Hand-over note, customer visit: robot hands, right and left

The customer builds humanoid robots for demonstrations and lab work. They need a pair of hands for each robot, mirror images, each with three fingers and an opposable thumb. They expect to take 20 pairs a year.

**What the hands must do**
- Hold 1 kg in a wrap grip, on objects 20 to 80 mm across, balls as well as bars.
- Close empty in 2.5 s or less.
- Keep hold of the object when the stop button is pressed or the power fails.
- Survive a 20 N knock on any fingertip.
- Last two years at about 200 grips a working day.

**Limits for each hand**
- 230 mm from the wrist's joint face to the middle fingertip.
- Palm 120 mm wide and 55 mm thick, the thumb not counted.
- 600 g.

**What it joins**
- The forearm is 48 mm across at the wrist. Its fork takes two upright lugs, 4 mm thick, at 24 mm centres. Each lug has two M3 holes 11 mm apart, 4 mm behind the joint face.
- The forearm has no room for any part of the hand. Only leads may cross the wrist, through an 11 mm hole.
- The robot gives each hand 6 V for motors, 5 A at most, 5 V for logic, an RS-485 bus and a two-wire stop loop.

**Surroundings**
Indoors, dry, at room temperature. No washing down.

**Cost**
The customer's budget lets us spend about €6,000 on making a pair, tooling included.

**Who makes it**
We're a small robotics workshop with our own assembly benches. Within reach we have the usual suppliers: casting, moulding in plastics and rubber, sheet work, machining, grinding and heat treatment, printing in plastics and metals, springs, gears, circuit boards and catalogue drives.

The designer's answer:

I start with the two loads. One kilogram shared by three digits is 3.3 N on each pulp. The knock is 20 N, six times as much, so the knock sizes the structure and the grip sizes the motors. The hold without power comes next, because it rules out most drives.

**Keeping hold with the power off**

All drives must sit in the hand. Tendons wound by motors in the palm are the first candidate. A finger's pulp lies 94 mm from its knuckle, and I want the outer joints to follow the knuckle. With the links I settle on below, the open finger's effective lever is 94 + 0.75 × 47 + 0.2 × 16 = 132 mm, and it peaks at about 138 mm with the knuckle bent 20°. The grip therefore asks 3.3 N × 0.138 m = 0.46 N m. A tendon at 8 mm radius would need 57 N, and a spool of 3 mm radius 0.17 N m. A small N20 gearmotor (10 x 12 mm section, 29 mm long) gives 0.06 N m at 150:1, and a tendon would still need a brake.

A motor in every joint loses on room: 29 mm of motor doesn't fit in a middle segment whose joints are 31 mm apart.

So each finger gets one N20 in the palm, driving its knuckle through a 25:1 worm. The lead angle is atan(0.6/7) = 4.9°. With greased friction of 0.1 the friction angle is 6.1°, so at that friction the worm holds without a brake. Efficiency is tan 4.9° / tan 11° = 0.44, and 0.06 × 25 × 0.44 gives about 0.65 N m against the 0.46 needed. Speed is 210 rpm / 25 = 50°/s, so 90° takes 1.8 s. Coreless motors with precision gearheads would be smoother, but at a few hundred euros each, twelve of them could take over half the budget. Brushed N20s with encoders it is.

**What the knock does to the worm**

Nothing slips, so the teeth take the knock: 20 N × 138 mm / 7.5 mm, or about 370 N. I pair a case-hardened 16MnCr5 worm with a throated phosphor bronze sector, so that two teeth bear along hollow flanks. I estimate about 600 MPa on them at rest, still to be tested.

The same 370 N pushes the worm backward. An N20's gearbox shouldn't take that, so an angular contact bearing, 5 x 11 x 3, lies against the motor plate. Its equivalent static load is about 200 N. I expect a rating near 280 N, to be confirmed with the supplier. Forward, the worm's hard tip meets an M3 thrust screw, set to 0.05 mm of end play. The front bearing floats and only guides.

Worm and wheel axes must stay 11 mm apart, so the housings are milled aluminium with the bearing seats bored in line. Nylon would creep there.

**Fingers that follow**

Crossed links bend the middle and end joints: 90° at the knuckle gives 89° and about 84°. The end joint bends late, so the open finger meets things with its pulp. A knock on the shut finger pushes the near link with about 260 N, and the motor's peak torque against a blocked pulp with up to about 500 N. At 2.6 mm wide and 47.4 mm between pins, a 1 mm link would buckle at about 180 N; 1.5 mm carries about 610 N. A grip, or a knock on the pulp, pulls on the middle link, so there 1 mm is enough. Both are cut from hard stainless sheet and reamed.

A soft spring in the near segment pulls the finger open and takes up play as far as the middle joint.

**Balls as well as bars**

Parallel fingers hold a bar well and a ball badly. The outer two therefore spread by 15°, which moves each tip about 26 mm outward. Turning only the finger would take its wheel out of line with the worm, so the whole module turns, motor included, on a 16 mm bronze pivot. One right-angle worm gearmotor serves both through a crank and two links to tillers 40 mm behind the pivots. The crank turns at least 5.6 times as far as a finger, so a side knock of 20 N × 94 mm puts 0.34 N m on it. The gearbox's peak is 0.35, which leaves almost nothing spare; at the very tip, 99 mm out, the knock exceeds it. It needs a stronger gearbox or a slipping clutch.

**A thumb too short for the same motor**

The thumb's swing uses the finger's worm drive, laid across the heel of the palm. Its bend has to be driven inside a segment 31 mm between joints, where an N20 won't go. A 6 x 19 mm planetary motor does, turning an M2 x 0.4 lead screw that also locks itself. Its 12 N mm gives about 70 N. The grip needs at most about 3.3 N × 65 mm / 4.5 mm = 48 N. A thrust ball bearing keeps that force off the gearbox. The price is a spine along the thumb's back.

**Carrying it to the forearm**

A 3.8 mm aluminium frame carries the fingers and the thumb, under two beams milled in one with the wrist flange. A knock at the middle fingertip bends the frame at its windows by 20 N × 136 mm = 2.7 N m. The 30 mm of width left there has a section modulus of 72 mm³, so it sees 38 MPa. At the front beam screws, where the lever is 174 mm and the holes leave about as much width, it sees about 50 MPa. At their first screw holes the beams see about 75 MPa. 6061-T6 yields near 270. The left hand takes the same frame turned over.

With the frame carrying the digits' load, the shells only cover and take the push of an object on the palm. Each hand has four handed covers and a handed yoke, 20 a year of each. A mould at perhaps €4,000, spread over two years' 40 pieces, adds €100 to each, so they are sintered in PA12, like the finger segments. Sintered holes are too rough for pins: they are made 0.6 mm small, then drilled and reamed in a jig. The palm pad and the pulps vary in thickness and are pressed in simple moulds; the flat pads are cut from sheet.

**Leads**

The board hangs under the frame, 60 x 36 mm, with keyed sockets. Five N20 channels limited to 0.8 A and the thumb's at 0.19 A make 4.2 A. The thumb's wires loop outside from the wrist, because they must pay out through 90° of swing. The little finger's cable also runs outside for a short way, in a sleeve.

**Putting it together**

Worm, bearings, plate and motor form a cartridge that slides into its housing and is held by two M2 screws. Its front bearing can't pass the sector's teeth, so to change a worn finger motor the module comes off the frame, two pins are pressed out and the finger lifts off whole. The finger modules go on the frame first, then the spread drive, the swing drive and the board. The thumb is built aside and joined by its shaft. The palm shell goes on next; it can lift off later with the thumb in place. The back shell follows, with every lead plugged in, and the palm pad is bonded on last.

**Check against the brief**

- Length: met, 205 of 230 mm.
- Palm: met, 101 mm wide, about 108 over the outside lead and its tie, of 120, and 50 mm thick, of 55.
- Mass: 490 g a hand by estimate; to be weighed.
- 1 kg grip: the torques suffice for a third on each digit. The squeeze that an upright bar needs, by friction, is still to be worked out. Holding 20 to 80 mm objects is to be tested.
- Closing time: met by calculation, 1.8 s unloaded, of 2.5.
- Hold without power: to be tested. The margin between 4.9° and 6.1° depends on the grease; below a friction of 0.08 it's gone, and the worm needs a smaller lead angle.
- 20 N knock: missed at the spread gearbox. The rest is to be tested, above all the bronze teeth and the rear bearing; the thumb's thrust bearing sees 20 × 65 / 4.5 = 290 N, and its rating must be checked.
- Life: to be tested. The ratings count on running in and on grease, and brushed motors wear: about 100,000 grips take 100 hours, to be set against the supplier's figure.
- Forearm joint: lugs met, 4 mm thick at 24 mm centres, holes 11 mm apart and 4 mm behind the face. Three plugs, up to 21 mm wide, hang behind the wrist, where there is no room; the customer must say where they can go.
- Supply: met, 4.2 of 5 A; leads for logic, bus and stop loop are drawn.
- Surroundings: met for dry rooms; nothing is sealed.
- Cost: not costed; parts, work and moulds must be priced against €6,000 a pair. Brushed catalogue motors, sintered covers and shared drives serve it.

Some weak spots stay open. The thumb is too short and too near the wrist for a flat pulp-to-pulp pinch of small things; it pinches with the edges of its rubber tip or against the index finger's side. The customer has to say if that will do; otherwise it must grow longer. It has about 1° of play each way on its square drive. The outside wires can snag and need a guard, and all gaps are open to dust. After a power loss the hand must get its positions back from the robot or find its stops again. Finding them opens the fingers and would drop what they hold, so the controller must refuse to seek them until the robot confirms that the object is set down or the hand is empty. This interlock isn't in the model yet; it belongs in the controller's program, and no hand may be released until it has been tried on that hand with an object in its grip.

design.py (build123d, millimetres) builds the pieces and their assembly, and ends with product, the parts list, where each made piece names the folder of its shop programs. Its other words: bodies: what moves as one, the first standing still; joins: how the copies of a body hold; joints: a tree, each at 0 in the pose drawn; stops: copies that meet at the end of a range; loops: pins that close a linkage; couples: gears, screws, belts and cables; springs: their two ends; cables: drawn only; order: each copy with the way it comes from, and how far; show: about six seconds of the product at work; stands: false if it is held, hung or bolted down; mounted: what a wall, door or bench holds; part_of: the larger machine; yearly: how many are made in a year; spec: the ratings, loads, sizes and flows of such a product; drives: what moves each axis; tools: tool points with their payload. Part 1 of 4:

FILE: design.py
"""In a hand X runs toward the right thumb, Y from the wrist to the fingertips, Z out of the palm.
In a segment or a worm drive X is the hinge axis, Y points to the tip and Z to the pad."""

import collections
import functools
import math

from build123d import *


# ---- Fits and small parts ----
AXLE_D, PIN_D, GROUND_PIN_D, DOWEL = 3, 2, 2.5, (2, 8)
PRESS, RUN = -0.02, 0.03  # reamed holes, on the pin's size; knurled and grooved pins take a hole of their own size
JOURNAL_FIT, SEAT_FIT = 0.005, 0.01  # on a ball bearing's sizes: m5 journals, H7 seats
SINTER_STOCK = 0.6  # pin holes in PA12 are sintered this much under size, in a blank, then drilled and reamed in a jig
SIZING = 0.005  # the finished pieces are drawn with those holes this much under the tool's size
LEAD_IN = 0.3
M2, M2_CLEAR, M2_HEAD = 2, 2.2, 4.3
M3, M3_CLEAR = 3, 3.4
FORM_SCREW_D, FORM_SCREW_L, FORM_PILOT, FORM_CLEAR, FORM_HEAD = 2, 7, 1.6, 2.2, 3.6  # thread-forming screws for plastics
PAD_T, PAD_SEAT = 3, 0.8

# ---- Palm ----
WRIST_R, NECK_L, NECK_END_R, NECK_RISE, NECK_EDGE_R = 24, 23, 24.7, 1.3, 4
FLARE_R, FLARE_ROWS = 20, [(2, -3.6), (7, -4.6), (11, -6.1), (15, -8.6), (20, -11)]  # the blend from the wrist into the little finger's side: y, and x of its centre
FLANGE_R, FLANGE_T = 22.8, 3
CABLE_HOLE_D, CABLE_HOLE_Z, CABLE_HOLE_CHAMFER, DOWEL_HOLE_D, DOWEL_HOLE_Z = 11, 3.5, 0.5, 3, 13.5
TIE_HOLES, TIE_HOLE_D = [(8, 4), (8, 0.5)], 1.6
LUG_X, LUG_T, LUG_L, LUG_Z, LUG_H, LUG_HOLE_Y, LUG_HOLE_PITCH = 12, 4, 7, -1, 20, -4, 11
# Two beams on the flange carry the frame, on two rows of screws; their roots reach out behind the lugs
BEAM_X, BEAM_W, BEAM_H, BEAM_END, BEAM_ROOT_END, BEAM_SCREW_Y = 7.3, 6, 7, 30, 7.5, (7, 26)
WALL, DECK_Z, SHOULDER_Z, SEAM_Z, BACK_Z = 2, 16, 8, -1, -WRIST_R
# Outlines from above: seven points up the little finger's side, two on the thumb's side, a facet, and five back round the thumb's notch
DECK_PLAN = [(-16, 13), (-24.5, 19), (-37.5, 39), (-44.5, 55), (-48, 71), (-47.7, 87), (-46, 102), (45.5, 105), (46.5, 70), (37.5, 56.5), (23, 51), (14, 44), (10, 32), (8, 13)]
SHOULDER_PLAN = [(-20, 10), (-29.5, 18.5), (-41.5, 39), (-47.5, 56), (-50, 73), (-49.5, 92), (-47.2, 112), (49.6, 116), (49.3, 69.5), (39.5, 55.5), (26, 49.5), (17, 42), (13.5, 31), (13, 10)]
SEAM_PLAN = [(-21.5, 8), (-31, 18), (-42.5, 39), (-48.3, 56), (-50.3, 74), (-49.9, 96), (-47.7, 118.5), (50.5, 123), (49.7, 68), (41.5, 54.5), (31.5, 47), (26.5, 37), (24.5, 25), (22, 8)]
BACK_PLAN = [(-10, 20), (-19, 25), (-32, 42), (-38.5, 57), (-41, 74), (-40.5, 92), (-38, 109), (40, 113), (41, 69), (34, 59), (26, 51), (20, 42), (16, 32), (10, 20)]
BACK_CURVE = [(SEAM_Z, 0), (-10, 0.06), (-17, 0.24), (-21.8, 0.6), (BACK_Z, 1)]  # height, share of the way from the seam's outline to the back's
PAD_PLAN = [(-18, 15), (-23.7, 19.7), (-36.6, 39.5), (-43.5, 55.3), (-47, 71), (-46.3, 85.7), (-43.7, 96), (44, 103.3), (45.3, 70.3), (37, 57.5), (22.5, 52), (13, 44.5), (8, 32), (5.5, 20)]
PAD_TOP_PLAN = [(-14, 19), (-19, 22.5), (-31.3, 41), (-38.3, 56.5), (-42, 71), (-42.3, 85), (-41, 95.8), (41.5, 103), (41, 69.5), (34.5, 60), (21, 55), (11, 46.5), (6, 33), (3.5, 22)]
PAD_TOP_Z, PAD_WRIST_GAP, PAD_RIM_R = 26, 0.3, (6, 2)  # the rim is rounded more on the little finger's side than on the thumb's
DISH = [(10, 18.3, 6), (40, 18.3, 8), (70, 18.5, 8.5), (90, 19.3, 7.5), (108, 20, 6)]  # y, height in the middle, rise to the rims
DISH_HALF = 50
PAD_KEYS, PAD_KEY_D, PAD_KEY_H = [(-28, 52), (30, 76)], 6, 1.5
SCALLOP_R, SCALLOP_BACK, LIP_T = 11.4, 1.2, 0.9
SIDE_SCREWS = [(-1, 20, 4), (-1, 47, 3), (-1, 81, 11), (1, 81, 11)]  # side, y, z
TAB_W, TAB_T = 7, 5.5
BACK_SCREWS, BACK_BOSS_D, BACK_BOSS_FLOOR = [(-16, 100), (16, 102), (-24, 33), (12.5, 38)], 7.5, 3.2
WIRE_HOLE_D, WIRE_SLIT = 3.2, 1.8  # a slit from each hole to the seam lets a cable in with its plug on
THUMB_WIRE_HOLE = (24, 5, 3)
SIDE_WIRE_HOLES = [((-49.5, 80, -4.5), (-6, 7, -2), (0, -1, 1)), ((-45, 63, -16), (7, -7, 1), (-1, 1, 5))]  # place, heading, way of the slit
TAPES, TAPE_T = {"guard": ((45, 65, -8.5), (12, 12, 13)), "rear": ((39, 38, -14), (12, 5, 6))}, 0.2  # place and size, on the little finger's side
WEB_TABS, WEB_TAB_W, WEB_TAB_TOP, WEB_HOLE_D = [(-16, 102.5), (16, 105)], 6.5, 19, 1.6

# ---- Frame and board ----
FRAME_T = 3.8  # skimmed from 4, since it sets the spread pivots' end play
FRAME_PLAN = [(-14, FLANGE_T), (-18, 25), (-28, 31), (-34, 58), (-34, 88), (-42.5, 94), (-42.5, 111), (-8, 116), (36, 117), (42.5, 113), (42.5, 98), (34, 90), (34, 58), (16.5, 41), (16.5, 30), (18.8, 8), (13.5, 8), (13.5, FLANGE_T)]
FRAME_WINDOWS = [(0, 5, 2 * BEAM_X - BEAM_W, 36), (12, 54, 18, 8), (-12.5, 76, 19, 24), (12.5, 76, 19, 24)]  # x, y, width, length
FRAME_CORNER_R = 2
BOARD_Y, BOARD_W, BOARD_L, BOARD_T, BOARD_CORNER_R, SPACER_L, SPACER_D = 74, 60, 36, 1.2, 2, 1.5, 4
BOARD_HOLES = [(x, y) for x in (-27, 27) for y in (-15, 15)]
# Socket mouths on the board's face: x, y, and the way the plug goes in
MOTOR_SOCKETS = [(-27, -5.5, 0), (-27, 5.5, 0), (27, -5.5, 180), (27, 5.5, 180), (-18, -17, 90), (18, -17, 90)]
# The motors take JST SH plugs, the bus and stop loop a latching JST GH, the supply a Molex Pico-Lock: none fits another's socket
SUPPLY_SOCKET, BUS_SOCKET, SUPPLY_SOCKET_PITCH, BUS_SOCKET_PITCH = (-5, -17, 90), (7, -17, 90), 2, 1.25

# ---- Fingers ----
KNUCKLE_Z = 9.5
KNUCKLES = [(-32, 102), (0, 106), (32, 106)]  # little, middle, index
NEAR_L, MID_L, END_L = 47, 31, 21
NEAR_W, NEAR_TOP, NEAR_BACK, NEAR_START, NEAR_CORNER_R = 18, 7.6, -9.5, 14.5, 3.5
MID_W, MID_TOP, MID_CORNER_R, PIP_R, PIP_TONGUE = 17, 6.2, 2.2, 8, 10
END_W, END_CORNER_R, DIP_R, DIP_TONGUE = 16, 2.5, 7.4, 7.4
SIDE_PLAY, JOINT_GAP = 0.25, 0.4
END_ROWS = [(5, 16, -7.4, 7.3, 2.8), (10, 15.7, -7.4, 5.8, 3.4), (14.5, 15, -7.4, 2.9, 3.5), (18, 13.8, -7.4, -0.6, 2.8), (20.2, 11.6, -7.4, -3.8, 1.6), (END_L, 9, -7.4, -5.8, 0.7)]  # y, width, back, pad side, corner radius
NEAR_PAD, MID_PAD = (23.5, 14, 15), (16.4, 14, 8)  # y, width, length
PAD_GROOVE, PLUG_GROOVE, PLUG_GROOVE_PITCH = (0.6, 0.3), (1, 0.8), 6.4  # width and depth: along a near pad, and to each side of the link in the plug's face
TIP_PAD, TIP_KEY_D, TIP_KEY_H = ((9.5, 4.2), -43, 9), 4, 1  # the rubber pulp: where its seat begins, its slope, and the place of its key
NAIL_W, NAIL_L, NAIL_T, NAIL_SCREW_Y = 10, 13, 1.2, -9.5
BALL_R, BALL_W, BALL_END, KNUCKLE_HUB_R, KNUCKLE_NECK_TOP = 10, 12.3, 142, 6.2, 2.8
SOCKET_WALL, PLUG_L, PLUG_PLAY, PLUG_PIN = 1.2, 12, 0.2, (18.8, -4.8)
# Crossed links: radius and angle of each pin about its joint, with the finger straight
GROUND_PIN, MID_PIN = (5.5, 135), (5.5, -138)
NEAR_PIN, END_PIN = (4.8, -3), (4.4, 70)  # the end joint bends late, so that the open finger meets things with its pulp
LINK_T, LINK_W, LINK_EYE_WALL, LINK_SLOT, NEAR_LINK_KNEE = 1, 2.6, 0.85, 1.5, (4, 0.95)
NEAR_LINK_T = 1.5  # a grip pushes on the near link and pulls on the others, so it is the thickest
NEAR_LINK_SLOT = NEAR_LINK_T + 2 * SIDE_PLAY
PIN_SLOT_PLAY = 0.6
FINGER_RANGE = 90
# A spring from the plug's pin to the middle joint's link pin pulls the finger open with 1.6 to 4.6 N, against the play of teeth and pins.
# It is soft, 0.39 N/mm, so that coils and hooks last for millions of strokes
SPRING_D, SPRING_WIRE, SPRING_COILS, SPRING_TENSION, SPRING_X = 3.6, 0.45, 34, 1.2, 3.05  # the initial tension is in N
SPRING_SHANK, PIP_HUB_R = 4, 3.1  # its far loop stands on a shank, which keeps the coils behind the hub round the middle joint's axle
SPRING_L = 27.2  # as drawn, from the wire of one loop to the other's; the open finger holds it at 26.6, the shut one at 34.3
SPRING_FLOOR, SPRING_ROOF, SPRING_LOW_ROOF = -7.6, -1.6, -2.2  # its channel, which is lower in the plug and beside that hub

# ---- Worm drives ----
MODULE, TEETH, WORM_D, BACKLASH, PRESSURE_ANGLE, WHEEL_W = 0.6, 25, 7, 0.05, 20, 5
WHEEL_R, WORM_LEAD, TOOTH_ANGLE = MODULE * TEETH / 2, math.pi * MODULE, 360 / TEETH
WORM_Z = -WHEEL_R - WORM_D / 2
RIM_R, THROAT_R = 8.4, 3
GAPS, SWING_PHASE = range(11, 21), -TOOTH_ANGLE / 2  # the ten tooth gaps that a quarter turn needs, counted from +X; the swing wheel's lie half a tooth back
SECTOR_HUB_R, DRIVE_PINS = 2.6, [(4.1, -28), (4.1, -130)]
SHIM = (3, 6, 0.2)  # DIN 988, one to each side of a knuckle; their thicknesses are picked to centre its sector's throat on the worm
HOUSING_W, HOUSING_REAR, HOUSING_FRONT, HOUSING_TOP, HOUSING_BOTTOM, NOSE_TOP = 19, -14.5, 10.5, -1.5, -18.5, -6.2
CHEEK_R, WINDOW_W, WINDOW_REAR, WINDOW_FRONT, WINDOW_FLOOR, CUTTER_R = 8, 12.8, -10.4, 6, -8.8, 3
# Grip and knock push the worm back, through an angular contact bearing, on the motor plate. Forward, its hard tip meets a thrust screw
# in the housing's nose, which is set last and backed off to give the end play. The front bearing floats in its seat, and only guides.
REAR_BEARING, FRONT_BEARING = (5, 11, 3, 7), (3, 8, 2.5, 4.9)  # bore, outside, width, inner ring
REAR_SEAT_Y, FRONT_SEAT_Y, REAR_SEAT_ROOM, FRONT_SEAT_ROOM = HOUSING_REAR + REAR_BEARING[2], 5.3, 0.1, 0.3
WORM_BORE_D, CHAMBER_END, THRUST_SCREW_L, END_PLAY = 8.7, 4.8, 2.5, 0.05
THREAD_L, THREAD_CHAMFER, WORM_HUB_D, WORM_HUB_END, WORM_NECK_D, WORM_SHOULDER_D, WORM_BORE_L, SET_SCREW_Y = 8, 0.8, 6.8, -7.3, 5.4, 4.2, 7.5, -9.3
MOTOR_PLATE_T, MOTOR_PLATE_H, PLATE_SCREW_X, MOTOR_SCREW_Z, PLATE_RELIEF = 3, 15, 7.5, 4.5, (8, 0.4)
M16, M16_CLEAR, M16_HEAD, M16_HEAD_H = 1.6, 1.8, 3.5, 1.5
MOTOR_Y = HOUSING_REAR - MOTOR_PLATE_T
GEARBOX, MOTOR_CAN_L, ENCODER = (10, 12, 9), 15, (9, 5)  # N20 size: flats, diameter, length
MOTOR_BOSS, MOTOR_SHAFT_D, MOTOR_SHAFT_L, MOTOR_FLAT, MOTOR_THREAD_L = (4, 0.7), 3, 10, 1, 2.2
MOTOR_L = GEARBOX[2] + MOTOR_CAN_L + ENCODER[1]
POST, FOOT_SCREW_X, FOOT_DOWEL, THREAD_DEPTH = (7, -11.8), 5.8, (7, 6), 5
FRAME_Z = KNUCKLE_Z + HOUSING_BOTTOM

# ---- Finger spread ----
PIVOT_D, PIVOT_PLAY, PIVOT_END_PLAY, PIVOT_FLANGE, PIVOT_PILOT, PILOT_SEAT = 16, 0.05, 0.12, (19, 2), (5, 1.2), 1.5
CRANK_AT, CRANK_R, CRANK_D, SPREAD_RANGE = (2, 42), 4.5, 14, 15
# The links pull on tillers behind the outer fingers. The crank turns 5.6 times as far as a finger or more, so a knock from the side puts 0.34 N m on it at most
TILLER_L, TILLER_W, TILLER_T, TILLER_END = 40, 8, 3.2, 3  # from the pivot to the link's screw; width, thickness, and length past the screw
SPREAD_LINK_L, SPREAD_LINK_W, SPREAD_LINK_T, SPREAD_LINK_KNEE = 35.5, 4, 1.5, (2, 8)
STOP_PIN, STOP_PIN_Y = (3, 8), 7  # the outer housings close against these pins, this far ahead of their pivots
SPREAD_BOX, SPREAD_BOX_END, SPREAD_SHAFT_L, SPREAD_SCREWS = (19, 12, 12), 6, 5, [(3.5, 0), (-9.5, 0)]
CRANK_GAP = 0.5
CRANK_T = KNUCKLE_Z + HOUSING_TOP - FRAME_Z - SPREAD_BOX[2] - CRANK_GAP
SHOULDER, SHOULDER_HEAD, SHOULDER_THREAD_L = (3, 2), (4.5, 1.5), 3

# ---- Thumb ----
SWING_AT, SWING_YAW, SWING_RANGE = (26, 19.4, 17), 8, (2, 92)
DOME_R, BUMP_R, BUMP_STEP, BASE_HALF, YOKE_R, YOKE_GAP = 13.8, 15, 2, 12.2, 15.7, 0.3
BASE_PLAN = [(-12.2, 6.5), (-12.2, -6.8), (1, -18), (9, -16.5), (15.5, -11), (12.2, -7.5), (12.2, 6.5), (7.2, 12.6), (-7.2, 12.6)]  # along the axis, outward
BUMP_ROWS = [(BUMP_STEP, 0, 0, 14.8, 14.8), (-4, -0.3, -1.3, 14.3, 14.9), (-11, -1.9, -3.9, 14.3, 14), (-18.5, -4.5, -7, 14.9, 13)]  # outward, centre and half axes
BASE_SEAM, COVER_Z, BASE_STEP, SKIRT_H = [(-12.2, 1.5), (1, -17)], 3.5, -4.4, 4.5
CHIN_TOP, CHIN_ROWS = -9.3, [(-6.5, 12.2, -19.5), (-3, 12.2, -19.5), (1, 3, -18.3), (12.6, 3, -18.3)]  # outward, half width and height of the bottom
COVER_SLOT = ((-10, -13.4), (-11.6, -12.05), 0.9)  # middle, end and width of the slot that a blade lifts the cover by
NEAR_ARM, FAR_ARM = (3, 3.5), (4.5, 5.8)  # thickness, radius
YOKE_ROWS = [(0, 0, 0.7, 7, 32.2, 0, 1.2), (7, 0.8, 0.5, 10, 31.6, 8, 1.6), (14, 0.6, 1.8, 12.5, 26.5, 16, 2.2), (21, -1.8, 5.2, 14.5, 18, 20, 2.4), (28, -4, 9, 15.5, 12, 20, 2.4)]  # y, x, z, thickness, width, twist, corner radius
THUMB_JOINT_AT, THUMB_TWIST = (-4.6, 32, 10.6), 20
ROOT_BEND, ROOT_PAD_AT, ROOT_PAD_SLOPE = (-4, 22), (-10.6, 4.4), -4
ROOT_RECESS, ROOT_RECESS_X, ROOT_RIB = [(-16.3, -12.3), (-13.6, -13), (-7.6, -7), (-7.6, 0.4), (-16.3, 1.3)], 5.8, ((-13, -1.7), (-9.5, -2), 1)  # the rib's middle, end and width
THUMB_L, THUMB_END_L, THUMB_W, THUMB_TONGUE, THUMB_FORK, THUMB_R, THUMB_END_R, THUMB_CORNER_R, THUMB_DOME_R = 31, 25.5, 18, 8.4, 11.2, 7.5, 7.2, 1.8, 3
THUMB_ROWS = [(0, 17, -6.5, 6.5, 2.5, 2), (6, 17.6, -7.8, 6.8, 2.5, 2.3), (13, 18, -8.6, 7, 2, 2.3), (20, 18, -8.5, 6.8, 2, 2.3), (27, 16.4, -7.4, 6.4, 2.5, 2.3)]  # y, width, back, pad side, radius at the back and at the pad side
THUMB_END_ROWS = [(6, 17.6, -7, 7.4, 2.6), (12, 16.6, -6.6, 7.2, 3.4), (17.5, 15.4, -6.6, 4.2, 3.8), (21.5, 14, -7, 0, 3), (24.4, 11.6, -7.4, -3.8, 1.6), (THUMB_END_L, 9, -7.6, -6, 0.7)]
THUMB_NAIL_AT, THUMB_NAIL_TILT = (25.5, -7.1), -4
THUMB_PAD, THUMB_TIP_PAD = (14.5, 11, 9.5), ((11.3, 5.8), -42, 3.2)
THUMB_RANGE, THUMB_END_OPEN = (28, 83), -9
# The thumb bends by a lead screw. Its nut lies in a lobe of the yoke's tongue and carries the two links;
# its case rocks on two shoulder screws in the near segment. A catalogue motor needs a spine on the thumb's back, up to 3 proud
NUT_PIN, NUT_D, NUT_L, LOBE_R, PRONG_R, TONGUE_SLOT = (5, -38), 4, 10.7, 3.3, 5, 2.7
THUMB_END_PIN, THUMB_LINK_W, THUMB_LINK_KNEE = (4.2, 74), 2.2, (8, 1.4)
TRUNNION_AT, TRUNNION_L = (11.8, -4.95), 2.5
CASE_D, CASE_L, CASE_WALL, CASE_LUGS, CASE_POCKET = 7.2, 11, 3.6, (10, 4), (5.2, 0.9)
LEAD, SCREW_REACH, SCREW_JOURNAL, SCREW_FLANGE, SCREW_RELIEF = 0.4, 16.6, 3.5, (4.8, 0.6), (1.4, 0.9)  # M2 thread
SOCKET_MOUTH, CHIP_ROOM = (2.05, 1.2), 2  # the round mouth that guides the broach, and the pilot's depth under the socket, which holds its chips twice over
THRUST_BEARING, COLLAR = (3, 6, 2.8, 0.9), (4, 1.6)  # bore, outside, width, turning washer; the collar's flats and height
THUMB_MOTOR_D, THUMB_MOTOR_L, THUMB_SHAFT_D, THUMB_SHAFT_L, THUMB_SHAFT_FLAT = 6, 19, 2, 3, 0.5  # the 6 x 19 sub-micro planetary's sizes
RING_MAGNET, HALL_SENSOR, HALL_AT = (3.2, 5, 2.5), (4, 1.5, 3.2), (6.5, 2)  # bore, outside, width; a TO-92 case and its place
# A flat on the magnet's south pole keys it in the yoke. Its north pole stands so that the signal passes zero in mid range, 62 degrees short of a peak at either end
MAGNET_FLAT, MAGNET_NORTH, MAGNET_PLAY = 2.1, -9, 0.05
TROUGH_TOP, TROUGH_END, TAIL_ROOM, TAIL_END, AXLE_WINDOW = -0.2, 21.2, (8.6, -9.1, -1.55, 3.6), 34.8, 4.4
LID_Z, LID_WALL, LID_GAP, LID_WINGS, LID_SCREWS, LID_T, LID_WIRE_AT, LID_WIRE_D = -6, 0.8, 0.15, 14.8, (7, 20.4), 1.5, 16.6, 2.4
# The swing shaft goes in from the far side; its ground square drives the wheel, and the square's end is its shoulder.
# The wheel's square is broached oversize, since the near journal passes through it
SWING_JOURNALS, SWING_SQUARE, FIT_SQUARE, SWING_BUSH, SWING_HUB, SWING_CHEEK_R = (4, 5), 4, 0.06, (7, 3), (8, 12.6), 5
SWING_ROOM = 0.4  # between the swing housing and the palm shell
SWING_RELIEF = (HOUSING_W + 2 * SWING_ROOM, 7.5, 12)  # width, length and depth of each step cut for it
SEAM_STEP = (17.2, 27, 39)  # under the yoke's far arm the back shell rises, so that the palm shell lifts off past the thumb: x, and y from and to
SWING_BOTTOM, SWING_KEEL, SWING_NOSE_W, SWING_FOOT_END, SWING_FOOT_SCREW, SWING_FOOT_DOWEL = -16.7, 4.2, 10.4, -7, (4, -10.7), (7.2, -12)

# ---- Ratings: N m, degrees a second, kg ----
# Greased (friction 0.1), the 25:1 worms give 11 times their motor's torque, and the M2 lead screw 5.8 N for each N mm. Speeds are unloaded.
WORM_TORQUE, WORM_PEAK, WORM_SPEED = 0.65, 1.2, 50
SCREW_FORCE, SCREW_PEAK, SCREW_SPEED = 70, 130, 3.3  # N and mm a second; on the lobe 0.33 and 0.6 N m
CRANK_TORQUE, CRANK_PEAK, CRANK_SPEED = 0.22, 0.35, 160
PAYLOAD, KNOCK, HAND_GRAMS = 1, 20, 490  # the knock on a fingertip is in N

# ---- Harness ----
BUS_PLUG, STOP_PLUG, SUPPLY_PLUG = ((21, 11, 5), 10, 2), ((4.5, 7, 3.5), 2, 1.8), ((10.2, 13, 5.2), 2, 5)  # size, ways, pitch
MOTOR_CABLE_D, THUMB_WIRE_D, SIGNAL_WIRE_D, SUPPLY_WIRE_D = 1.6, 0.6, 0.9, 1.6
SOCKET_Z, SUPPLY_SOCKET_Z, BUS_SOCKET_Z = 1.5, 1, 1.7  # above the board
# Wires through the flange: colour, place in the bundle, way of the board's socket, way of the plug
BUS_WIRES = [("black", (-3, -1.2), 0, 3), ("black", (-3, 0.2), 4, 4), ("black", (-1.7, -1.8), 1, 6), ("black", (-1.7, -0.4), 2, 5)]
STOP_WIRES = [("white", (-0.9, 1), 3, 0), ("black", (0.2, 1.3), 5, 1)]
SUPPLY_WIRES = [("red", (0.8, -0.8), 0, 0), ("yellow", (2.8, -0.8), 1, 1)]
HARNESS_WAY = [(0, 30, -17.3), (0, 17, -11.5), (0, 8, -2), (0, 1.5, 2.4)]  # from under the frame to the flange's hole
# Lacing cord that ties the bundle to the flange: its diameter, and its way from one tie hole round to the other
LACING_D, LACING_WAY = 0.5, [(5.5, 5.2, 4), (-1, 5.4, 2.8), (-4.4, 5.6, 0), (-1.5, 5.4, -3), (2.8, 5.4, -2.4), (5.8, 5.2, 0)]
# The thumb's wires: colour, place in the bundle, way of the board's socket. The first two feed the motor, the others the Hall sensor.
THUMB_WIRES = [("yellow", (0, -0.6), 0), ("black", (-0.6, -0.2), 1), ("black", (0.6, -0.2), 2), ("black", (0.35, 0.5), 3), ("black", (-0.35, 0.5), 5)]
THUMB_WIRE_WAY = [(17, 48, -17), (18.3, 38, -15.5), (12, 24, -16.5), (12.3, 12, -16), (15.5, 6.3, -12), (18, 5.5, -3), (20.5, 5, 2.3)]
# The little finger's cable runs outside in a sleeve. A cable tie holds it where it comes out, and another the thumb's wires; their heads keep the leads from slipping in
SIDE_LEAD, SLEEVE_D = [SIDE_WIRE_HOLES[0][0], (-53.5, 85, -7), (-53.5, 86.5, -13), (-52, 78, -16.5), (-49.5, 68, -16.5), SIDE_WIRE_HOLES[1][0]], 2.4
TIE_BAND, TIE_HEAD = (2.4, 4, 2), (3, 3.6, 3.6)  # bore, outside, width; height, width, length
TIES = [(SIDE_LEAD[1], (-2, 3, -4), (-1, 1, 1)), ((26.4, 4.5, 2.6), (1, 0, 0), (0, 0, -1))]  # place, heading of the lead, way of the head
# Motor cables: socket, and the way there from the encoder. The little finger's first rises in a slack bow, which pays out as it spreads
MOTOR_CABLES = {
    "little": (4, [(-42, 57, 2), (-43.5, 62.5, 8.5), (-42.5, 68.5, 8), (-42, 73, 1), (-46, 76, -3.5), *SIDE_LEAD, (-36, 54.5, -16.5), (-27.5, 45.5, -16.5), (-20, 47.5, -17)]),
    "middle": (2, [(4, 53, -3.5), (12, 53, -9), (22, 54, -14.5), (33.5, 55, -15), (39, 61.5, -15.5), (36.5, 67.5, -16.5)]),
    "index": (3, [(42, 64, -3), (43.5, 71, -9), (41, 77, -15), (35, 79.5, -17)]),
    "spread": (1, [(-35.5, 43.8, -4), (-38, 49, -6.5), (-40.5, 58, -8.5), (-42.5, 69, -11), (-40, 76, -14.5), (-34.5, 79.5, -16.5)]),
    "swing": (0, [(-20, 24, 4), (-25, 31, -2), (-32.5, 39.5, -10), (-37.5, 53, -11.5), (-39.5, 62, -13.5), (-35.5, 67.5, -16.5)]),
}
CROSSINGS = {"little": [(-12, 44, -20), (8, 44.5, -20), (16.5, 49, -18.5)], "thumb": [(16.5, 44, -15), (9, 47, -14.5), (-7, 47.5, -14.5), (-16, 50.5, -15.5)]}

RIGHT_POSE = dict(
    at=(0, 0), yaw=0, spread=2, bends=(7, 10.5, 7), swing=11, thumb=53,
    bus=([(-1, -8, 0), (-7.5, -14.5, -5.5), (-17.5, -16, -11.5), (-30, -12, -16.5), (-42, 0.5, -19.5)], (-54.5, 18.8, 34)),
    stop=([(3.5, -9, 0), (2.5, -19, -5), (-7, -23, -10), (-21, -19, -15), (-32, -19, -19), (-38, -31, -22)], (-41, -52, 172)),
    supply=([(2.5, -6, 1), (5.5, -16, -3.5), (4, -28, -10.5), (0, -44, -18)], (-5, -66, 168)),
    loops=[[(30, 5, 1.5), (39, 3, -2), (46.5, 3, -5), (48, 11, -4)], [(30, 2.5, 1), (31.5, -8.5, -5), (43, -10, -10), (53, 3, -10), (50.5, 13, -6)],
           [(31, 6.5, 2.5), (46, 14, 0), (59.5, 18, -2.5), (58, 22.5, -7), (49, 18.5, -4)], [(30, 4, 1), (39, 9, -1), (53, 16, -2), (60, 17.5, -6), (55, 16, -9), (47.5, 16.5, -4.5)],
           [(30, 3.5, 0.5), (36, 7, -4), (43, 7.5, -9), (47.5, 13, -7.5)]],
)
LEFT_POSE = dict(
    at=(-133.3, 0), yaw=3.5, spread=0, bends=(2.5, 3.5, 8), swing=6, thumb=55,
    bus=([(-5, -5.5, 1), (-14, -13, -5.5), (-14, -22.5, -11.5), (-2, -32, -16.5)], (18.6, -47.3, -134)),
    stop=([(3, -4.5, 3.4), (13, -8.7, 3.8), (30, -12.5, 3), (40, -21, 0), (38, -33, -5), (25, -41, -10), (15, -35, -17)], (12.5, -15, -15)),
    supply=([(4, -5.5, 2.8), (15, -10, 3), (29, -19, 0), (44, -29, -6), (60, -41, -17)], (78, -55, -128)),
    loops=[[(29.5, 4, 2.5), (36, 2.5, 1), (46, 7, 0), (48.5, 14.5, 0)], [(29.5, 3.5, 2.5), (36, 1, 1), (47.5, 6.5, 0), (50, 15, 0)],
           [(29.5, 4, 2), (35, 2, 0), (46, 5.5, -2), (49, 14, -2)], [(29.5, 4.5, 2), (35, 4, -2.5), (44.5, 9, -9.5), (47, 16.5, -8)], [(29.5, 5, 2.5), (36, 5.5, -1), (47.5, 13, -6.5), (49.5, 18, -5.5)]],
)


# ---- Geometry ----
UPWARD, DOWNWARD = (Align.CENTER, Align.CENTER, Align.MIN), (Align.CENTER, Align.CENTER, Align.MAX)


def polar(radius, angle):
    return Vector(radius * math.cos(math.radians(angle)), radius * math.sin(math.radians(angle)))


def heading(v):
    return math.degrees(math.atan2(v.Y, v.X))


def crank_angle(centre, radius, other, length, way):
    """The angle of a pin that turns about centre and lies length from the other pin of its link."""
    reach = other - centre
    return heading(reach) + way * math.degrees(math.acos((radius**2 + reach.length**2 - length**2) / (2 * radius * reach.length)))


def inset(plan, by):
    """A clockwise outline, moved inward."""
    points, out = [Vector(p) for p in plan], []
    for before, p, after in zip(points[-1:] + points, points, points[1:] + points[:1]):
        a, b = ((q - r).normalized().cross(Vector(0, 0, 1)) for q, r in ((p, before), (after, p)))
        out.append(p + (a + b) * (by / (1 + a.dot(b))))
    return out


def plan_face(plan, z):
    """A palm outline at that height."""
    with BuildSketch(Plane.XY.offset(z)) as face:
        with BuildLine():
            Spline(*plan[:7])
            Polyline(*plan[6:10])
            Spline(*plan[9:])
            Line(plan[-1], plan[0])
        make_face()
    return face.sketch


def across(y):
    """The plane across a segment at y; its x is X and its y is Z."""
    return Plane.XZ.offset(-y)


def section(y, width, back, top, radius, top_radius=None):
    """A segment's rounded section."""
    with BuildSketch(across(y)) as face:
        with Locations((0, (back + top) / 2)):
            corners = Rectangle(width, top - back).vertices().group_by(Axis.Y)
        fillet(corners[0], radius)
        fillet(face.vertices().group_by(Axis.Y)[-1], top_radius or radius)
    return face.sketch


def barrel(width, radius, corner):
    """The round rear half of a fork, about X."""
    with BuildPart() as half:
        with BuildSketch(Plane.XZ) as outline:
            Rectangle(width, radius, align=(Align.CENTER, Align.MIN))
            fillet(outline.vertices().group_by(Axis.Y)[-1], corner)
        revolve(axis=Axis.X, revolution_arc=180)
    return half.part


def pin_holes(holes):
    """Cuts holes (place in Y and Z, diameter) along X."""
    for at, d in holes:
        with Locations(Plane.YZ * Pos(at)):
            Hole(d / 2)


def sintered(holes, stock):
    return [(at, d - stock) for at, d in holes]


def pin_slot(centre, pin, start, end, d=PIN_D):
    """The curved slot in which a link's pin passes through a tongue."""
    with BuildSketch(Plane.YZ) as slot:
        with BuildLine(mode=Mode.PRIVATE) as path:
            CenterArc(centre, pin[0], start, end - start)
        SlotArc(path.edge(), d + PIN_SLOT_PLAY)
    return slot.sketch


def side_outline(points):
    with BuildSketch(Plane.YZ) as outline:
        Polygon(*points, align=None)
    return outline.sketch


def mirrored(part):
    with BuildPart() as left:
        add(mirror(part, Plane.YZ, mode=Mode.PRIVATE))
    return left.part


def lead_angle(module, worm_d):
    return math.degrees(math.atan(module / worm_d))


def gap_root(z):
    """The radius of a tooth gap's floor in the wheel's plane z: it follows the worm's crest, a quarter module clear."""
    return -WORM_Z - math.sqrt((WORM_D / 2 + 1.25 * MODULE) ** 2 - z**2)


def gap_flank(z, radius, way):
    """How far to one side the worm's thread sweeps this circle of the wheel as the two roll, in degrees from the gap's middle."""
    reach, slope, swept = math.sqrt(radius**2 - gap_root(z) ** 2), math.tan(math.radians(PRESSURE_ANGLE)), []
    for x in (reach * k / 50 for k in range(-50, 51)):
        on_worm = math.hypot(WORM_Z + math.sqrt(radius**2 - x**2), z)
        flank = way * (WORM_LEAD / 4 + BACKLASH / 2 - (on_worm - WORM_D / 2) * slope) + WORM_LEAD * math.asin(z / on_worm) / math.tau
        swept.append(way * (math.asin(x / radius) + (flank - x) / WHEEL_R))
    return way * math.degrees(max(swept))


@functools.cache
def tooth_gap():
    """The gap on +X of a wheel about Z, for a right-hand worm."""
    with BuildPart() as gap:
        for z in (k * (WHEEL_W + 0.2) / 6 for k in range(-3, 4)):
            radii = [gap_root(z) + (RIM_R + 0.1 - gap_root(z)) * (k / 8) ** 2 for k in range(9)]
            with BuildSketch(Plane.XY.offset(z)):
                with BuildLine():
                    flanks = [Spline([polar(radius, gap_flank(z, radius, way)) for radius in radii]) for way in (-1, 1)]
                    for end in (0, 1):
                        Line(flanks[0] @ end, flanks[1] @ end)
                make_face()
        loft()
    return gap.part


def gap_angles(phase=0):
    return [(k + 0.5) * TOOTH_ANGLE + phase for k in GAPS]


def worm_wheel(angles):
    """A throated wheel about Z, with a tooth gap at each of these angles."""
    gap = tooth_gap()
    with BuildPart() as wheel:
        with BuildSketch(Plane.XZ):
            Rectangle(RIM_R, WHEEL_W, align=(Align.MIN, Align.CENTER))
            with Locations((WHEEL_R + MODULE + THROAT_R, 0)):
                Circle(THROAT_R, mode=Mode.SUBTRACT)
        revolve(axis=Axis.Z)
        with Locations(*[Rot(0, 0, angle) for angle in angles]):
            add(gap, mode=Mode.SUBTRACT)
    return wheel.part


def thread_groove(module, worm_d, length):
    """The turns of a one-start right-hand worm's groove about Z, with a crest on +X at z = 0."""
    lead, slope, root, over = math.pi * module, math.tan(math.radians(PRESSURE_ANGLE)), -1.25 * module, 1.4 * module
    corners = [(worm_d / 2 + h, 0, way * (lead / 4 + h * slope)) for h, way in ((root, -1), (root, 1), (over, 1), (over, -1))]
    turn = Solid.sweep(Face(Wire.make_polygon(corners)), Wire(Edge.make_helix(lead, lead, worm_d / 2)), is_frenet=True)
    turns = math.ceil(length / 2 / lead) + 1
    return [Pos(0, 0, (k + 0.5) * lead) * turn for k in range(-turns - 1, turns)]


# ---- Pin places and link lengths ----
PIP, DIP, THUMB_IP = Vector(NEAR_L, 0), Vector(MID_L, 0), Vector(THUMB_L, 0)
NEAR_LINK_L = (PIP + polar(*MID_PIN) - polar(*GROUND_PIN)).length
MID_LINK_L = (DIP + polar(*END_PIN) - polar(*NEAR_PIN)).length
THUMB_LINK_L = (THUMB_IP + polar(THUMB_END_PIN[0], THUMB_END_PIN[1] + THUMB_END_OPEN) - polar(NUT_PIN[0], NUT_PIN[1] - THUMB_RANGE[0])).length
SPRING_MEAN_D = SPRING_D - SPRING_WIRE
SPRING_FREE_L = SPRING_COILS * SPRING_WIRE + 2 * SPRING_MEAN_D + SPRING_SHANK
AXIS = Vector(0, 0)
SECTOR_HOLES = [(AXIS, AXLE_D + RUN), *[(polar(*pin), PIN_D) for pin in DRIVE_PINS]]
KNUCKLE_HOLES = [*SECTOR_HOLES, (Vector(PLUG_PIN), PIN_D)]
NEAR_HOLES = [(PIP, AXLE_D + RUN), (PIP + polar(*NEAR_PIN), PIN_D), (Vector(PLUG_PIN), PIN_D)]
MID_HOLES = [(AXIS, AXLE_D), (polar(*MID_PIN), PIN_D), (DIP, AXLE_D + RUN)]
END_HOLES = [(AXIS, AXLE_D), (polar(*END_PIN), PIN_D)]
ROOT_HOLES = [(AXIS, AXLE_D + RUN), (polar(*NUT_PIN), NUT_D + RUN)]
THUMB_HOLES = [(AXIS, AXLE_D), (THUMB_IP, AXLE_D + RUN), (Vector(TRUNNION_AT), SHOULDER[0] + RUN)]
THUMB_END_HOLES = [(AXIS, AXLE_D), (polar(*THUMB_END_PIN), PIN_D)]
HOUSING_HOLES = [(AXIS, AXLE_D + PRESS), (polar(*GROUND_PIN), GROUND_PIN_D + PRESS)]
SWING_HOUSING_HOLES = [(AXIS, SWING_BUSH[0] + PRESS)]

ON_X = Plane.YZ.location  # lays a piece's Z on the hinge axis, its X toward the tip
ALONG_Y = Plane((0, 0, 0), (0, 0, 1), (0, 1, 0)).location  # lays a piece's Z toward the tip, its X toward the pad
WORM_AXIS = Pos(0, 0, WORM_Z) * ALONG_Y
SWING_FRAME = Pos(SWING_AT) * Rot(0, 0, SWING_YAW - 90)  # its +X points to the right hand's wrist
YOKE_ON_SHAFT = Plane((0, 0, 0), (0, 0, 1), (-1, 0, 0)).location
THUMB_JOINT = Pos(THUMB_JOINT_AT) * Rot(0, THUMB_TWIST, 0)
ROOT_FRAME = THUMB_JOINT * Pos(0, ROOT_BEND[0]) * Rot(0, 0, ROOT_BEND[1])
ROOT_PAD_SEAT = ROOT_FRAME * Pos(0, *ROOT_PAD_AT) * Rot(ROOT_PAD_SLOPE, 0, 0)
FINGER_NAIL = Pos(0, END_L, -DIP_R)
THUMB_NAIL = Pos(0, *THUMB_NAIL_AT) * Rot(THUMB_NAIL_TILT, 0, 0)
SWING_SHAFT_ENDS = (-BASE_HALF - YOKE_GAP - NEAR_ARM[0], BASE_HALF + YOKE_GAP + FAR_ARM[0])
CROSS_PIN_AT = SWING_SHAFT_ENDS[1] - FAR_ARM[0] / 2
SWING_FOOT_Z = FRAME_Z - SWING_AT[2]
BOARD_AT = Pos(0, BOARD_Y, FRAME_Z - FRAME_T - SPACER_L) * Rot(0, 180, 0)


# ---- Palm ----
def palm_body(upper, wall=0):
    """The palm above or below its seam; with a wall, the room inside it."""
    if upper:
        levels = [(SEAM_PLAN, SEAM_Z), (SHOULDER_PLAN, SHOULDER_Z - wall / 2), (DECK_PLAN, DECK_Z - wall)]
    else:
        levels = [([Vector(a) + (Vector(b) - Vector(a)) * share for a, b in zip(SEAM_PLAN, BACK_PLAN)], z + wall * share) for z, share in BACK_CURVE]
    faces = [plan_face(inset(plan, wall), z) for plan, z in levels]
    with BuildPart() as body:
        loft(faces)
    return body.part


def neck(wall=0):
    """The round wrist; with a wall, the room inside it."""
    with BuildPart() as body:
        for y, z, radius in ((0, 0, FLANGE_R + 0.15 if wall > 0 else WRIST_R - wall), (NECK_L - wall, NECK_RISE, NECK_END_R - wall * 0.7)):
            with BuildSketch(Plane((0, y, z), (0, 0, -1), (0, 1, 0))):
                Circle(radius)
        loft()
        fillet(body.edges().sort_by(Axis.Y)[-1], NECK_EDGE_R - wall)
    return body.part


def flare():
    with BuildPart() as blend:
        for y, x in FLARE_ROWS:
            with BuildSketch(Plane((x, y, NECK_RISE), (1, 0, 0), (0, 1, 0))):
                Circle(FLARE_R)
        loft()
        split(bisect_by=Plane.XY.offset(DECK_Z), keep=Keep.BOTTOM)
    return blend.part


@functools.cache
def palm_half(upper, wall=0):
    """Palm and wrist on one side of the seam."""
    palm, wrist, blend = palm_body(upper, wall), neck(wall), flare()
    with BuildPart() as half:
        add(wrist)
        if not wall:
            add(blend)
        split(bisect_by=Plane.XY.offset(SEAM_Z), keep=Keep.TOP if upper else Keep.BOTTOM)
        add(palm)
    return half.part


@functools.cache
def above_dish(lower=0):
    """All that lies over the hollow of the palm."""
    with BuildPart() as air:
        for y, middle, rise in DISH:
            with BuildSketch(across(y)):
                with BuildLine():
                    rim = middle + rise - lower
                    ThreePointArc((-DISH_HALF, rim), (0, middle - lower), (DISH_HALF, rim))
                    Polyline((DISH_HALF, rim), (DISH_HALF, 2 * PAD_TOP_Z), (-DISH_HALF, 2 * PAD_TOP_Z), (-DISH_HALF, rim))
                make_face()
        loft()
    return air.part


def scallops(more=0):
    """The openings in which the knuckles stand and spread."""
    with BuildSketch(Plane.XY.offset(SEAM_Z)) as openings:
        for x, y in KNUCKLES:
            with Locations((x, y - SCALLOP_BACK)):
                Circle(SCALLOP_R + more)
            flare, half = math.copysign(7, x) * bool(x), SCALLOP_R - 0.5
            Polygon((x - half, y), (x + half, y), (x + half + max(flare, 0), y + 24), (x - half + min(flare, 0), y + 24), align=None)
    return openings.sketch


def base_plan(z, more=0):
    """The thumb base's outline in the swing drive's frame."""
    with BuildSketch(Plane.XY.offset(z)) as outline:
        Polygon(*[(-s, r) for s, r in BASE_PLAN], align=None)
        if more:
            offset(amount=more, kind=Kind.INTERSECTION)
    return outline.sketch


@functools.cache
def side_screws():
    """Each screw's place on the palm's side, Z pointing out."""
    places = []
    for side, y, z in SIDE_SCREWS:
        point, normal = max(palm_half(True).find_intersection_points(Axis((0, y, z), (1, 0, 0))), key=lambda hit: side * hit[0].X)
        places.append(Plane(point, z_dir=normal).location * Pos(0, 0, -0.2))
    return places


def seam_step(more=0):
    """The stretch of wall under the yoke's far arm, which belongs to the back shell."""
    x, start, end = SEAM_STEP
    with BuildPart() as stretch:
        with Locations((x - more, start, SEAM_Z)):
            Box(WRIST_R, end + more - start, SHOULDER_Z - SEAM_Z, align=Align.MIN)
    return stretch.part


def wire_hole(at, way, slit, length):
    """A cable's hole through a shell, with its slit."""
    way, slit = Vector(way).normalized(), Vector(slit)
    with BuildPart() as cutter:
        with Locations(Plane(at, slit - way * slit.dot(way), way)):
            Cylinder(WIRE_HOLE_D / 2, length)
            Box(WRIST_R, WIRE_SLIT, length, align=(Align.MIN, Align.CENTER, Align.CENTER))
    return cutter.part


@functools.cache
def make_right_palm_shell():
    outside, room, dish, openings = palm_half(True), palm_half(True, WALL), above_dish(0.2), scallops()
    pad_room, lip_inside = plan_face(inset(PAD_PLAN, -0.15), DECK_Z), scallops(LIP_T)
    base, screws, wire_way = SWING_FRAME * base_plan(SEAM_Z - SWING_AT[2], 0.2), side_screws(), wire_hole(THUMB_WIRE_HOLE, (1, 0, 0), (0, 0, -1), 4 * WALL)
    stretch = seam_step(0.2)
    with BuildPart() as lip:
        with BuildSketch(Plane.XY.offset(DECK_Z - WALL / 2)):
            (x0, y0), (x1, y1) = PAD_TOP_PLAN[6:8]
            Polygon((x0, y0 - 10), (x1, y1 - 12), (x1, y1 + 1.2), (x0, y0 + 1.2), align=None)
        extrude(amount=PAD_TOP_Z - DECK_Z + 2)
        with BuildSketch(Plane.XY.offset(DECK_Z - WALL / 2)):  # a tab stands out between each two knuckles
            for x, y in WEB_TABS:
                SlotCenterPoint((x, y - WEB_TAB_W / 2), (x, y), WEB_TAB_W)
        extrude(amount=WEB_TAB_TOP - DECK_Z + WALL / 2)
        with BuildPart(mode=Mode.SUBTRACT):
            extrude(pad_room, 2 * PAD_TOP_Z, dir=(0, 0, 1), both=True)
            extrude(lip_inside, 3 * PAD_TOP_Z, mode=Mode.SUBTRACT)
        add(dish, mode=Mode.SUBTRACT)
    with BuildPart() as shell:
        add(outside)
        add(room, mode=Mode.SUBTRACT)
        add(lip.part)
        extrude(openings, 2 * PAD_TOP_Z, mode=Mode.SUBTRACT)
        extrude(base, 2 * PAD_TOP_Z, dir=(0, 0, 1), mode=Mode.SUBTRACT)
        with Locations(*screws):
            CounterSinkHole(FORM_CLEAR / 2, FORM_HEAD / 2, depth=2 * WALL, counter_sink_angle=90)
        with Locations(*WEB_TABS):
            Hole(WEB_HOLE_D / 2)
        with Locations(*[(x, y, DECK_Z) for x, y in PAD_KEYS]):
            Cylinder(PAD_KEY_D / 2 + 0.1, 2 * WALL + 1, mode=Mode.SUBTRACT)
        add([wire_way, stretch], mode=Mode.SUBTRACT)
        with Locations(SWING_FRAME * Pos(0, HOUSING_REAR - SWING_ROOM, HOUSING_TOP + SWING_ROOM)):  # room for the swing housing's corner
            Box(*SWING_RELIEF, align=(Align.CENTER, Align.MIN, Align.MAX), mode=Mode.SUBTRACT)
        with Locations(SWING_FRAME * Pos(0, HOUSING_REAR, DECK_Z - WALL - SWING_AT[2])):  # and for its motor plate, under the deck's full wall
            Box(*SWING_RELIEF, align=(Align.CENTER, Align.MAX, Align.MAX), mode=Mode.SUBTRACT)
    return shell.part


def make_left_palm_shell():
    return mirrored(make_right_palm_shell())


def keel_section(y, half, keel, bottom, top):
    """A section of the swing housing's sloping underside, or of the chin under it."""
    with BuildSketch(across(y)) as face:
        Polygon((-keel, bottom), (keel, bottom), (half, top), (-half, top), align=None)
    return face.sketch


def chin():
    """The trough that closes the thumb base from below, in the swing drive's frame."""
    faces, plan, nose = [keel_section(y, BASE_HALF, keel, bottom, CHIN_TOP) for y, keel, bottom in CHIN_ROWS], base_plan(0), swing_nose(0.3)
    inside = keel_section(SWING_FOOT_END, HOUSING_W / 2 + 0.4, SWING_KEEL / 2 + 0.1, SWING_BOTTOM - 0.3, CHIN_TOP)
    with BuildPart() as room:
        extrude(inside, 2 * HOUSING_W, dir=(0, 1, 0))
        with Locations((0, SWING_FOOT_END + 1.6, CHIN_TOP)):
            Box(2 * HOUSING_W, HOUSING_W, HOUSING_W, align=(Align.CENTER, Align.MAX, Align.MAX))
        extrude(nose, -2 * SWING_FOOT_Z, both=True, mode=Mode.INTERSECT)
    with BuildPart() as trough:
        loft(faces, ruled=True)
        extrude(plan, -SWING_FOOT_Z, both=True, mode=Mode.INTERSECT)
        add(room.part, mode=Mode.SUBTRACT)
    return trough.part

@functools.cache
def make_right_back_shell():
    outside, room, under_palm_shell = palm_half(False), palm_half(False, WALL), palm_body(True, WALL + 0.2)
    trough, screws, frame_under = SWING_FRAME * chin(), side_screws(), FRAME_Z - FRAME_T
    wire_ways = [wire_hole(*hole, 7 * WALL) for hole in SIDE_WIRE_HOLES]
    wall, stretch, base = palm_body(True) - palm_body(True, WALL), seam_step(), SWING_FRAME * base_plan(SEAM_Z - SWING_AT[2], 0.2)
    with BuildPart() as riser:
        add(stretch)
        add(wall, mode=Mode.INTERSECT)
        extrude(base, 2 * PAD_TOP_Z, dir=(0, 0, 1), mode=Mode.SUBTRACT)
    with BuildPart() as tabs:
        for place in screws:
            level = Plane(place.position, (0, 0, 1), polar(1, heading(Plane(place).z_dir)))
            with Locations(level * Pos(TAB_W / 2, 0, -WALL - TAB_T)):
                Box(place.position.Z - SEAM_Z + TAB_W, TAB_W, 2 * TAB_T, align=(Align.MAX, Align.CENTER, Align.MIN))
        add(under_palm_shell + outside, mode=Mode.INTERSECT)
    with BuildPart() as shell:
        add(outside)
        add(trough)
        add(room, mode=Mode.SUBTRACT)
        add([tabs.part, riser.part])
        add(wire_ways, mode=Mode.SUBTRACT)
        with Locations(*screws):
            Hole(FORM_PILOT / 2, depth=2 * WALL + TAB_T)
        with Locations(*[(x, y, frame_under) for x, y in BACK_SCREWS]):
            Cylinder(BACK_BOSS_D / 2, frame_under - BACK_Z - WALL / 2, align=DOWNWARD)
        with Locations(*[Location((x, y, BACK_Z), (180, 0, 0)) for x, y in BACK_SCREWS]):
            CounterBoreHole(M2_CLEAR / 2 + 0.1, M2_HEAD / 2 + 0.1, frame_under - BACK_Z - BACK_BOSS_FLOOR, depth=frame_under - BACK_Z)
    return shell.part


def make_left_back_shell():
    return mirrored(make_right_back_shell())


@functools.cache
def make_right_tape(kind):
    """A patch on the back shell. The guard tape covers the slit where the little finger's cable goes back in."""
    outside, over, (at, way, _), ((x, y, z), size) = palm_body(False), palm_body(False, -TAPE_T), SIDE_WIRE_HOLES[1], TAPES[kind]
    with BuildPart() as tape:
        with Locations((-x, y, z)):
            Box(*size)
        add(over, mode=Mode.INTERSECT)
        add(outside, mode=Mode.SUBTRACT)
        with Locations(Plane(at, z_dir=way)):
            Cylinder(WIRE_HOLE_D / 2, 7 * WALL, mode=Mode.SUBTRACT)
    return tape.part


def make_left_tape(kind):
    return mirrored(make_right_tape(kind))


def pad_slab():
    """The palm pad's hollowed slab, before the knuckles, the wrist and the thumb take their room."""
    faces, dish = [plan_face(PAD_PLAN, DECK_Z), plan_face(PAD_TOP_PLAN, PAD_TOP_Z)], above_dish()
    with BuildPart() as slab:
        loft(faces)
        add(dish, mode=Mode.SUBTRACT)
        rim = slab.faces().sort_by(SortBy.AREA)[-2].edges().sort_by(Axis.X)
        fillet(rim[-3:], PAD_RIM_R[1])
        fillet(slab.edges().sort_by_distance(rim[0] @ 0.5)[0], PAD_RIM_R[0])
    return slab.part


@functools.cache
def make_right_palm_pad():
    slab, openings, base, wrist = pad_slab(), scallops(LIP_T + 0.15), SWING_FRAME * base_plan(0, 0.4), neck(-PAD_WRIST_GAP)
    with BuildPart() as pad:
        add(slab)
        extrude(openings, 2 * PAD_TOP_Z, mode=Mode.SUBTRACT)
        add(wrist, mode=Mode.SUBTRACT)
        extrude(base, PAD_TOP_Z, both=True, mode=Mode.SUBTRACT)
        with Locations(*[(x, y, DECK_Z) for x, y in PAD_KEYS]):
            Cylinder(PAD_KEY_D / 2, PAD_KEY_H, align=DOWNWARD)
    return pad.part


def make_left_palm_pad():
    return mirrored(make_right_palm_pad())


LUG_HOLES = [Vector(LUG_HOLE_Y, LUG_Z + way * LUG_HOLE_PITCH / 2) for way in (-1, 1)]
BEAM_SCREWS = [(way * BEAM_X, y) for way in (-1, 1) for y in BEAM_SCREW_Y]
BEAM_Z, BEAM_ROOT_W = FRAME_Z + BEAM_H / 2, LUG_X + LUG_T / 2 - BEAM_X + BEAM_W / 2
BEAM_STEPS = [(BEAM_X, BEAM_W, BEAM_END), (BEAM_X + (BEAM_ROOT_W - BEAM_W) / 2, BEAM_ROOT_W, BEAM_ROOT_END)]  # x, width, end


def make_wrist_flange():
    with BuildPart() as flange:
        with BuildSketch(across(0)):
            Circle(FLANGE_R)
            with Locations((0, CABLE_HOLE_Z)):
                Circle(CABLE_HOLE_D / 2, mode=Mode.SUBTRACT)
            with Locations((0, DOWEL_HOLE_Z)):
                Circle(DOWEL_HOLE_D / 2, mode=Mode.SUBTRACT)
            with Locations(*TIE_HOLES):
                Circle(TIE_HOLE_D / 2, mode=Mode.SUBTRACT)
        extrude(amount=-FLANGE_T)
        chamfer([edge for edge in flange.edges().filter_by(GeomType.CIRCLE) if math.isclose(edge.radius, CABLE_HOLE_D / 2)], CABLE_HOLE_CHAMFER)
        with BuildSketch(across(0)):  # two lugs for the forearm's fork, four M3 screws
            with Locations((-LUG_X, LUG_Z), (LUG_X, LUG_Z)):
                Rectangle(LUG_T, LUG_H)
        extrude(amount=LUG_L)
        for x, width, end in BEAM_STEPS:
            with BuildSketch(across(FLANGE_T)):
                with Locations((-x, BEAM_Z), (x, BEAM_Z)):
                    Rectangle(width, BEAM_H)
            extrude(amount=FLANGE_T - end)
        pin_holes([(at, M3) for at in LUG_HOLES])
        with Locations(*BEAM_SCREWS):
            Hole(M3 / 2)
    return flange.part


def flat(place):
    return place.position.X, place.position.Y


FRAME_TAPS = [*BACK_SCREWS, *[(x, BOARD_Y + y) for x, y in BOARD_HOLES]]
FOOT_SCREWS, FOOT_DOWELS, SWING_FOOT_SCREWS, SWING_FOOT_DOWELS = ([(-x, y), (x, y)] for x, y in ((FOOT_SCREW_X, 0), FOOT_DOWEL, SWING_FOOT_SCREW, SWING_FOOT_DOWEL))
MIDDLE_SCREWS, MIDDLE_DOWELS = ([flat(Pos(KNUCKLES[1]) * Pos(at)) for at in places] for places in (FOOT_SCREWS, FOOT_DOWELS))
SWING_SCREWS, SWING_DOWELS = ([flat(SWING_FRAME * Pos(at)) for at in places] for places in (SWING_FOOT_SCREWS, SWING_FOOT_DOWELS))
FRAME_DOWELS = [*MIDDLE_DOWELS, *SWING_DOWELS]  # they take the twist of a knock on the middle finger or the thumb
DOWEL_DEPTH = DOWEL[1] - FRAME_T + 0.5
SPREAD_MOTOR_SCREWS = [(CRANK_AT[0] + x, CRANK_AT[1] + y) for x, y in SPREAD_SCREWS]
FRAME_SCREWS = [*MIDDLE_SCREWS, *SWING_SCREWS, *SPREAD_MOTOR_SCREWS]
STOP_PINS = [(x - math.copysign(HOUSING_W + STOP_PIN[0], x) / 2, y + STOP_PIN_Y) for x, y in KNUCKLES[::2]]


def frame_outline():
    with BuildSketch() as outline:
        Polygon(*FRAME_PLAN[::-1], align=None)
        for x, y, width, length in FRAME_WINDOWS:
            with Locations((x, y)):
                Rectangle(width, length, mode=Mode.SUBTRACT)
        fillet(outline.vertices(), FRAME_CORNER_R)
    return outline.sketch


def make_frame():
    """The left hand takes the same plate, turned over."""
    outline = frame_outline()
    with BuildPart() as frame:
        extrude(outline, FRAME_T / 2, both=True)
        for places, d in ((KNUCKLES[::2], PIVOT_D), (FRAME_TAPS, M2), (FRAME_SCREWS, M2_CLEAR), (BEAM_SCREWS, M3_CLEAR), (STOP_PINS, STOP_PIN[0] + PRESS), (FRAME_DOWELS, DOWEL[0] + PRESS)):
            with Locations(*places):
                Hole(d / 2)
    return frame.part


def make_control_board():
    with BuildPart() as board:
        with BuildSketch():
            RectangleRounded(BOARD_W, BOARD_L, BOARD_CORNER_R)
            with Locations(*BOARD_HOLES):
                Circle(M2_CLEAR / 2, mode=Mode.SUBTRACT)
        extrude(amount=BOARD_T)
    return board.part


# ---- Fingers ----
def make_pad(width, length):
    with BuildPart() as pad:
        with BuildSketch():
            RectangleRounded(width, length, 1)
        extrude(amount=PAD_T)
    return pad.part


def make_near_pad():
    blank = make_pad(*NEAR_PAD[1:])
    with BuildPart() as pad:
        add(blank)
        with Locations((0, 0, PAD_T)):
            Box(PAD_GROOVE[0], NEAR_PAD[2], PAD_GROOVE[1], align=DOWNWARD, mode=Mode.SUBTRACT)
    return pad.part


def make_middle_pad():
    return make_pad(*MID_PAD[1:])


def make_thumb_pad():
    return make_pad(*THUMB_PAD[1:])


def pad_seat(place, length):
    """Cuts the flat on which a pad is bonded."""
    with Locations(place):
        Box(2 * NEAR_W, length + 0.2, PAD_T, align=UPWARD, mode=Mode.SUBTRACT)


NEAR_PAD_SEAT = Pos(0, NEAR_PAD[0], NEAR_TOP - PAD_SEAT)
MID_PAD_SEAT = Pos(0, MID_PAD[0], MID_TOP - PAD_SEAT)
THUMB_PAD_SEAT = Pos(0, THUMB_PAD[0], THUMB_ROWS[3][3] - PAD_SEAT / 2)


def plug_section(play):
    wall = SOCKET_WALL + play
    return section(NEAR_START, NEAR_W - 2 * wall, NEAR_BACK + wall, NEAR_TOP - PAD_SEAT / 2 - wall, NEAR_CORNER_R - wall)


def near_link_way():
    """The room that the near link sweeps, and comes in by."""
    return side_outline([(0, 0.6), (NEAR_L - 15, -5.4), (NEAR_L - 7, -10), (NEAR_L + 10, -10), (NEAR_L + 10, 9), (NEAR_L + 0.2, 9), (NEAR_L + 0.2, 2.5), (NEAR_L - 17, 2.5), (14, 5), (0, 8.4)])


def spring_way(floor, roof):
    """Cuts the spring's channel beside the near link, up to the middle joint's hub."""
    start = PLUG_PIN[0] - PIN_D
    with Locations((0, start, roof)):
        Box(PIP_TONGUE / 2 + 0.1, NEAR_L - AXLE_D - start, roof - floor, align=(Align.MIN, Align.MIN, Align.MAX), mode=Mode.SUBTRACT)
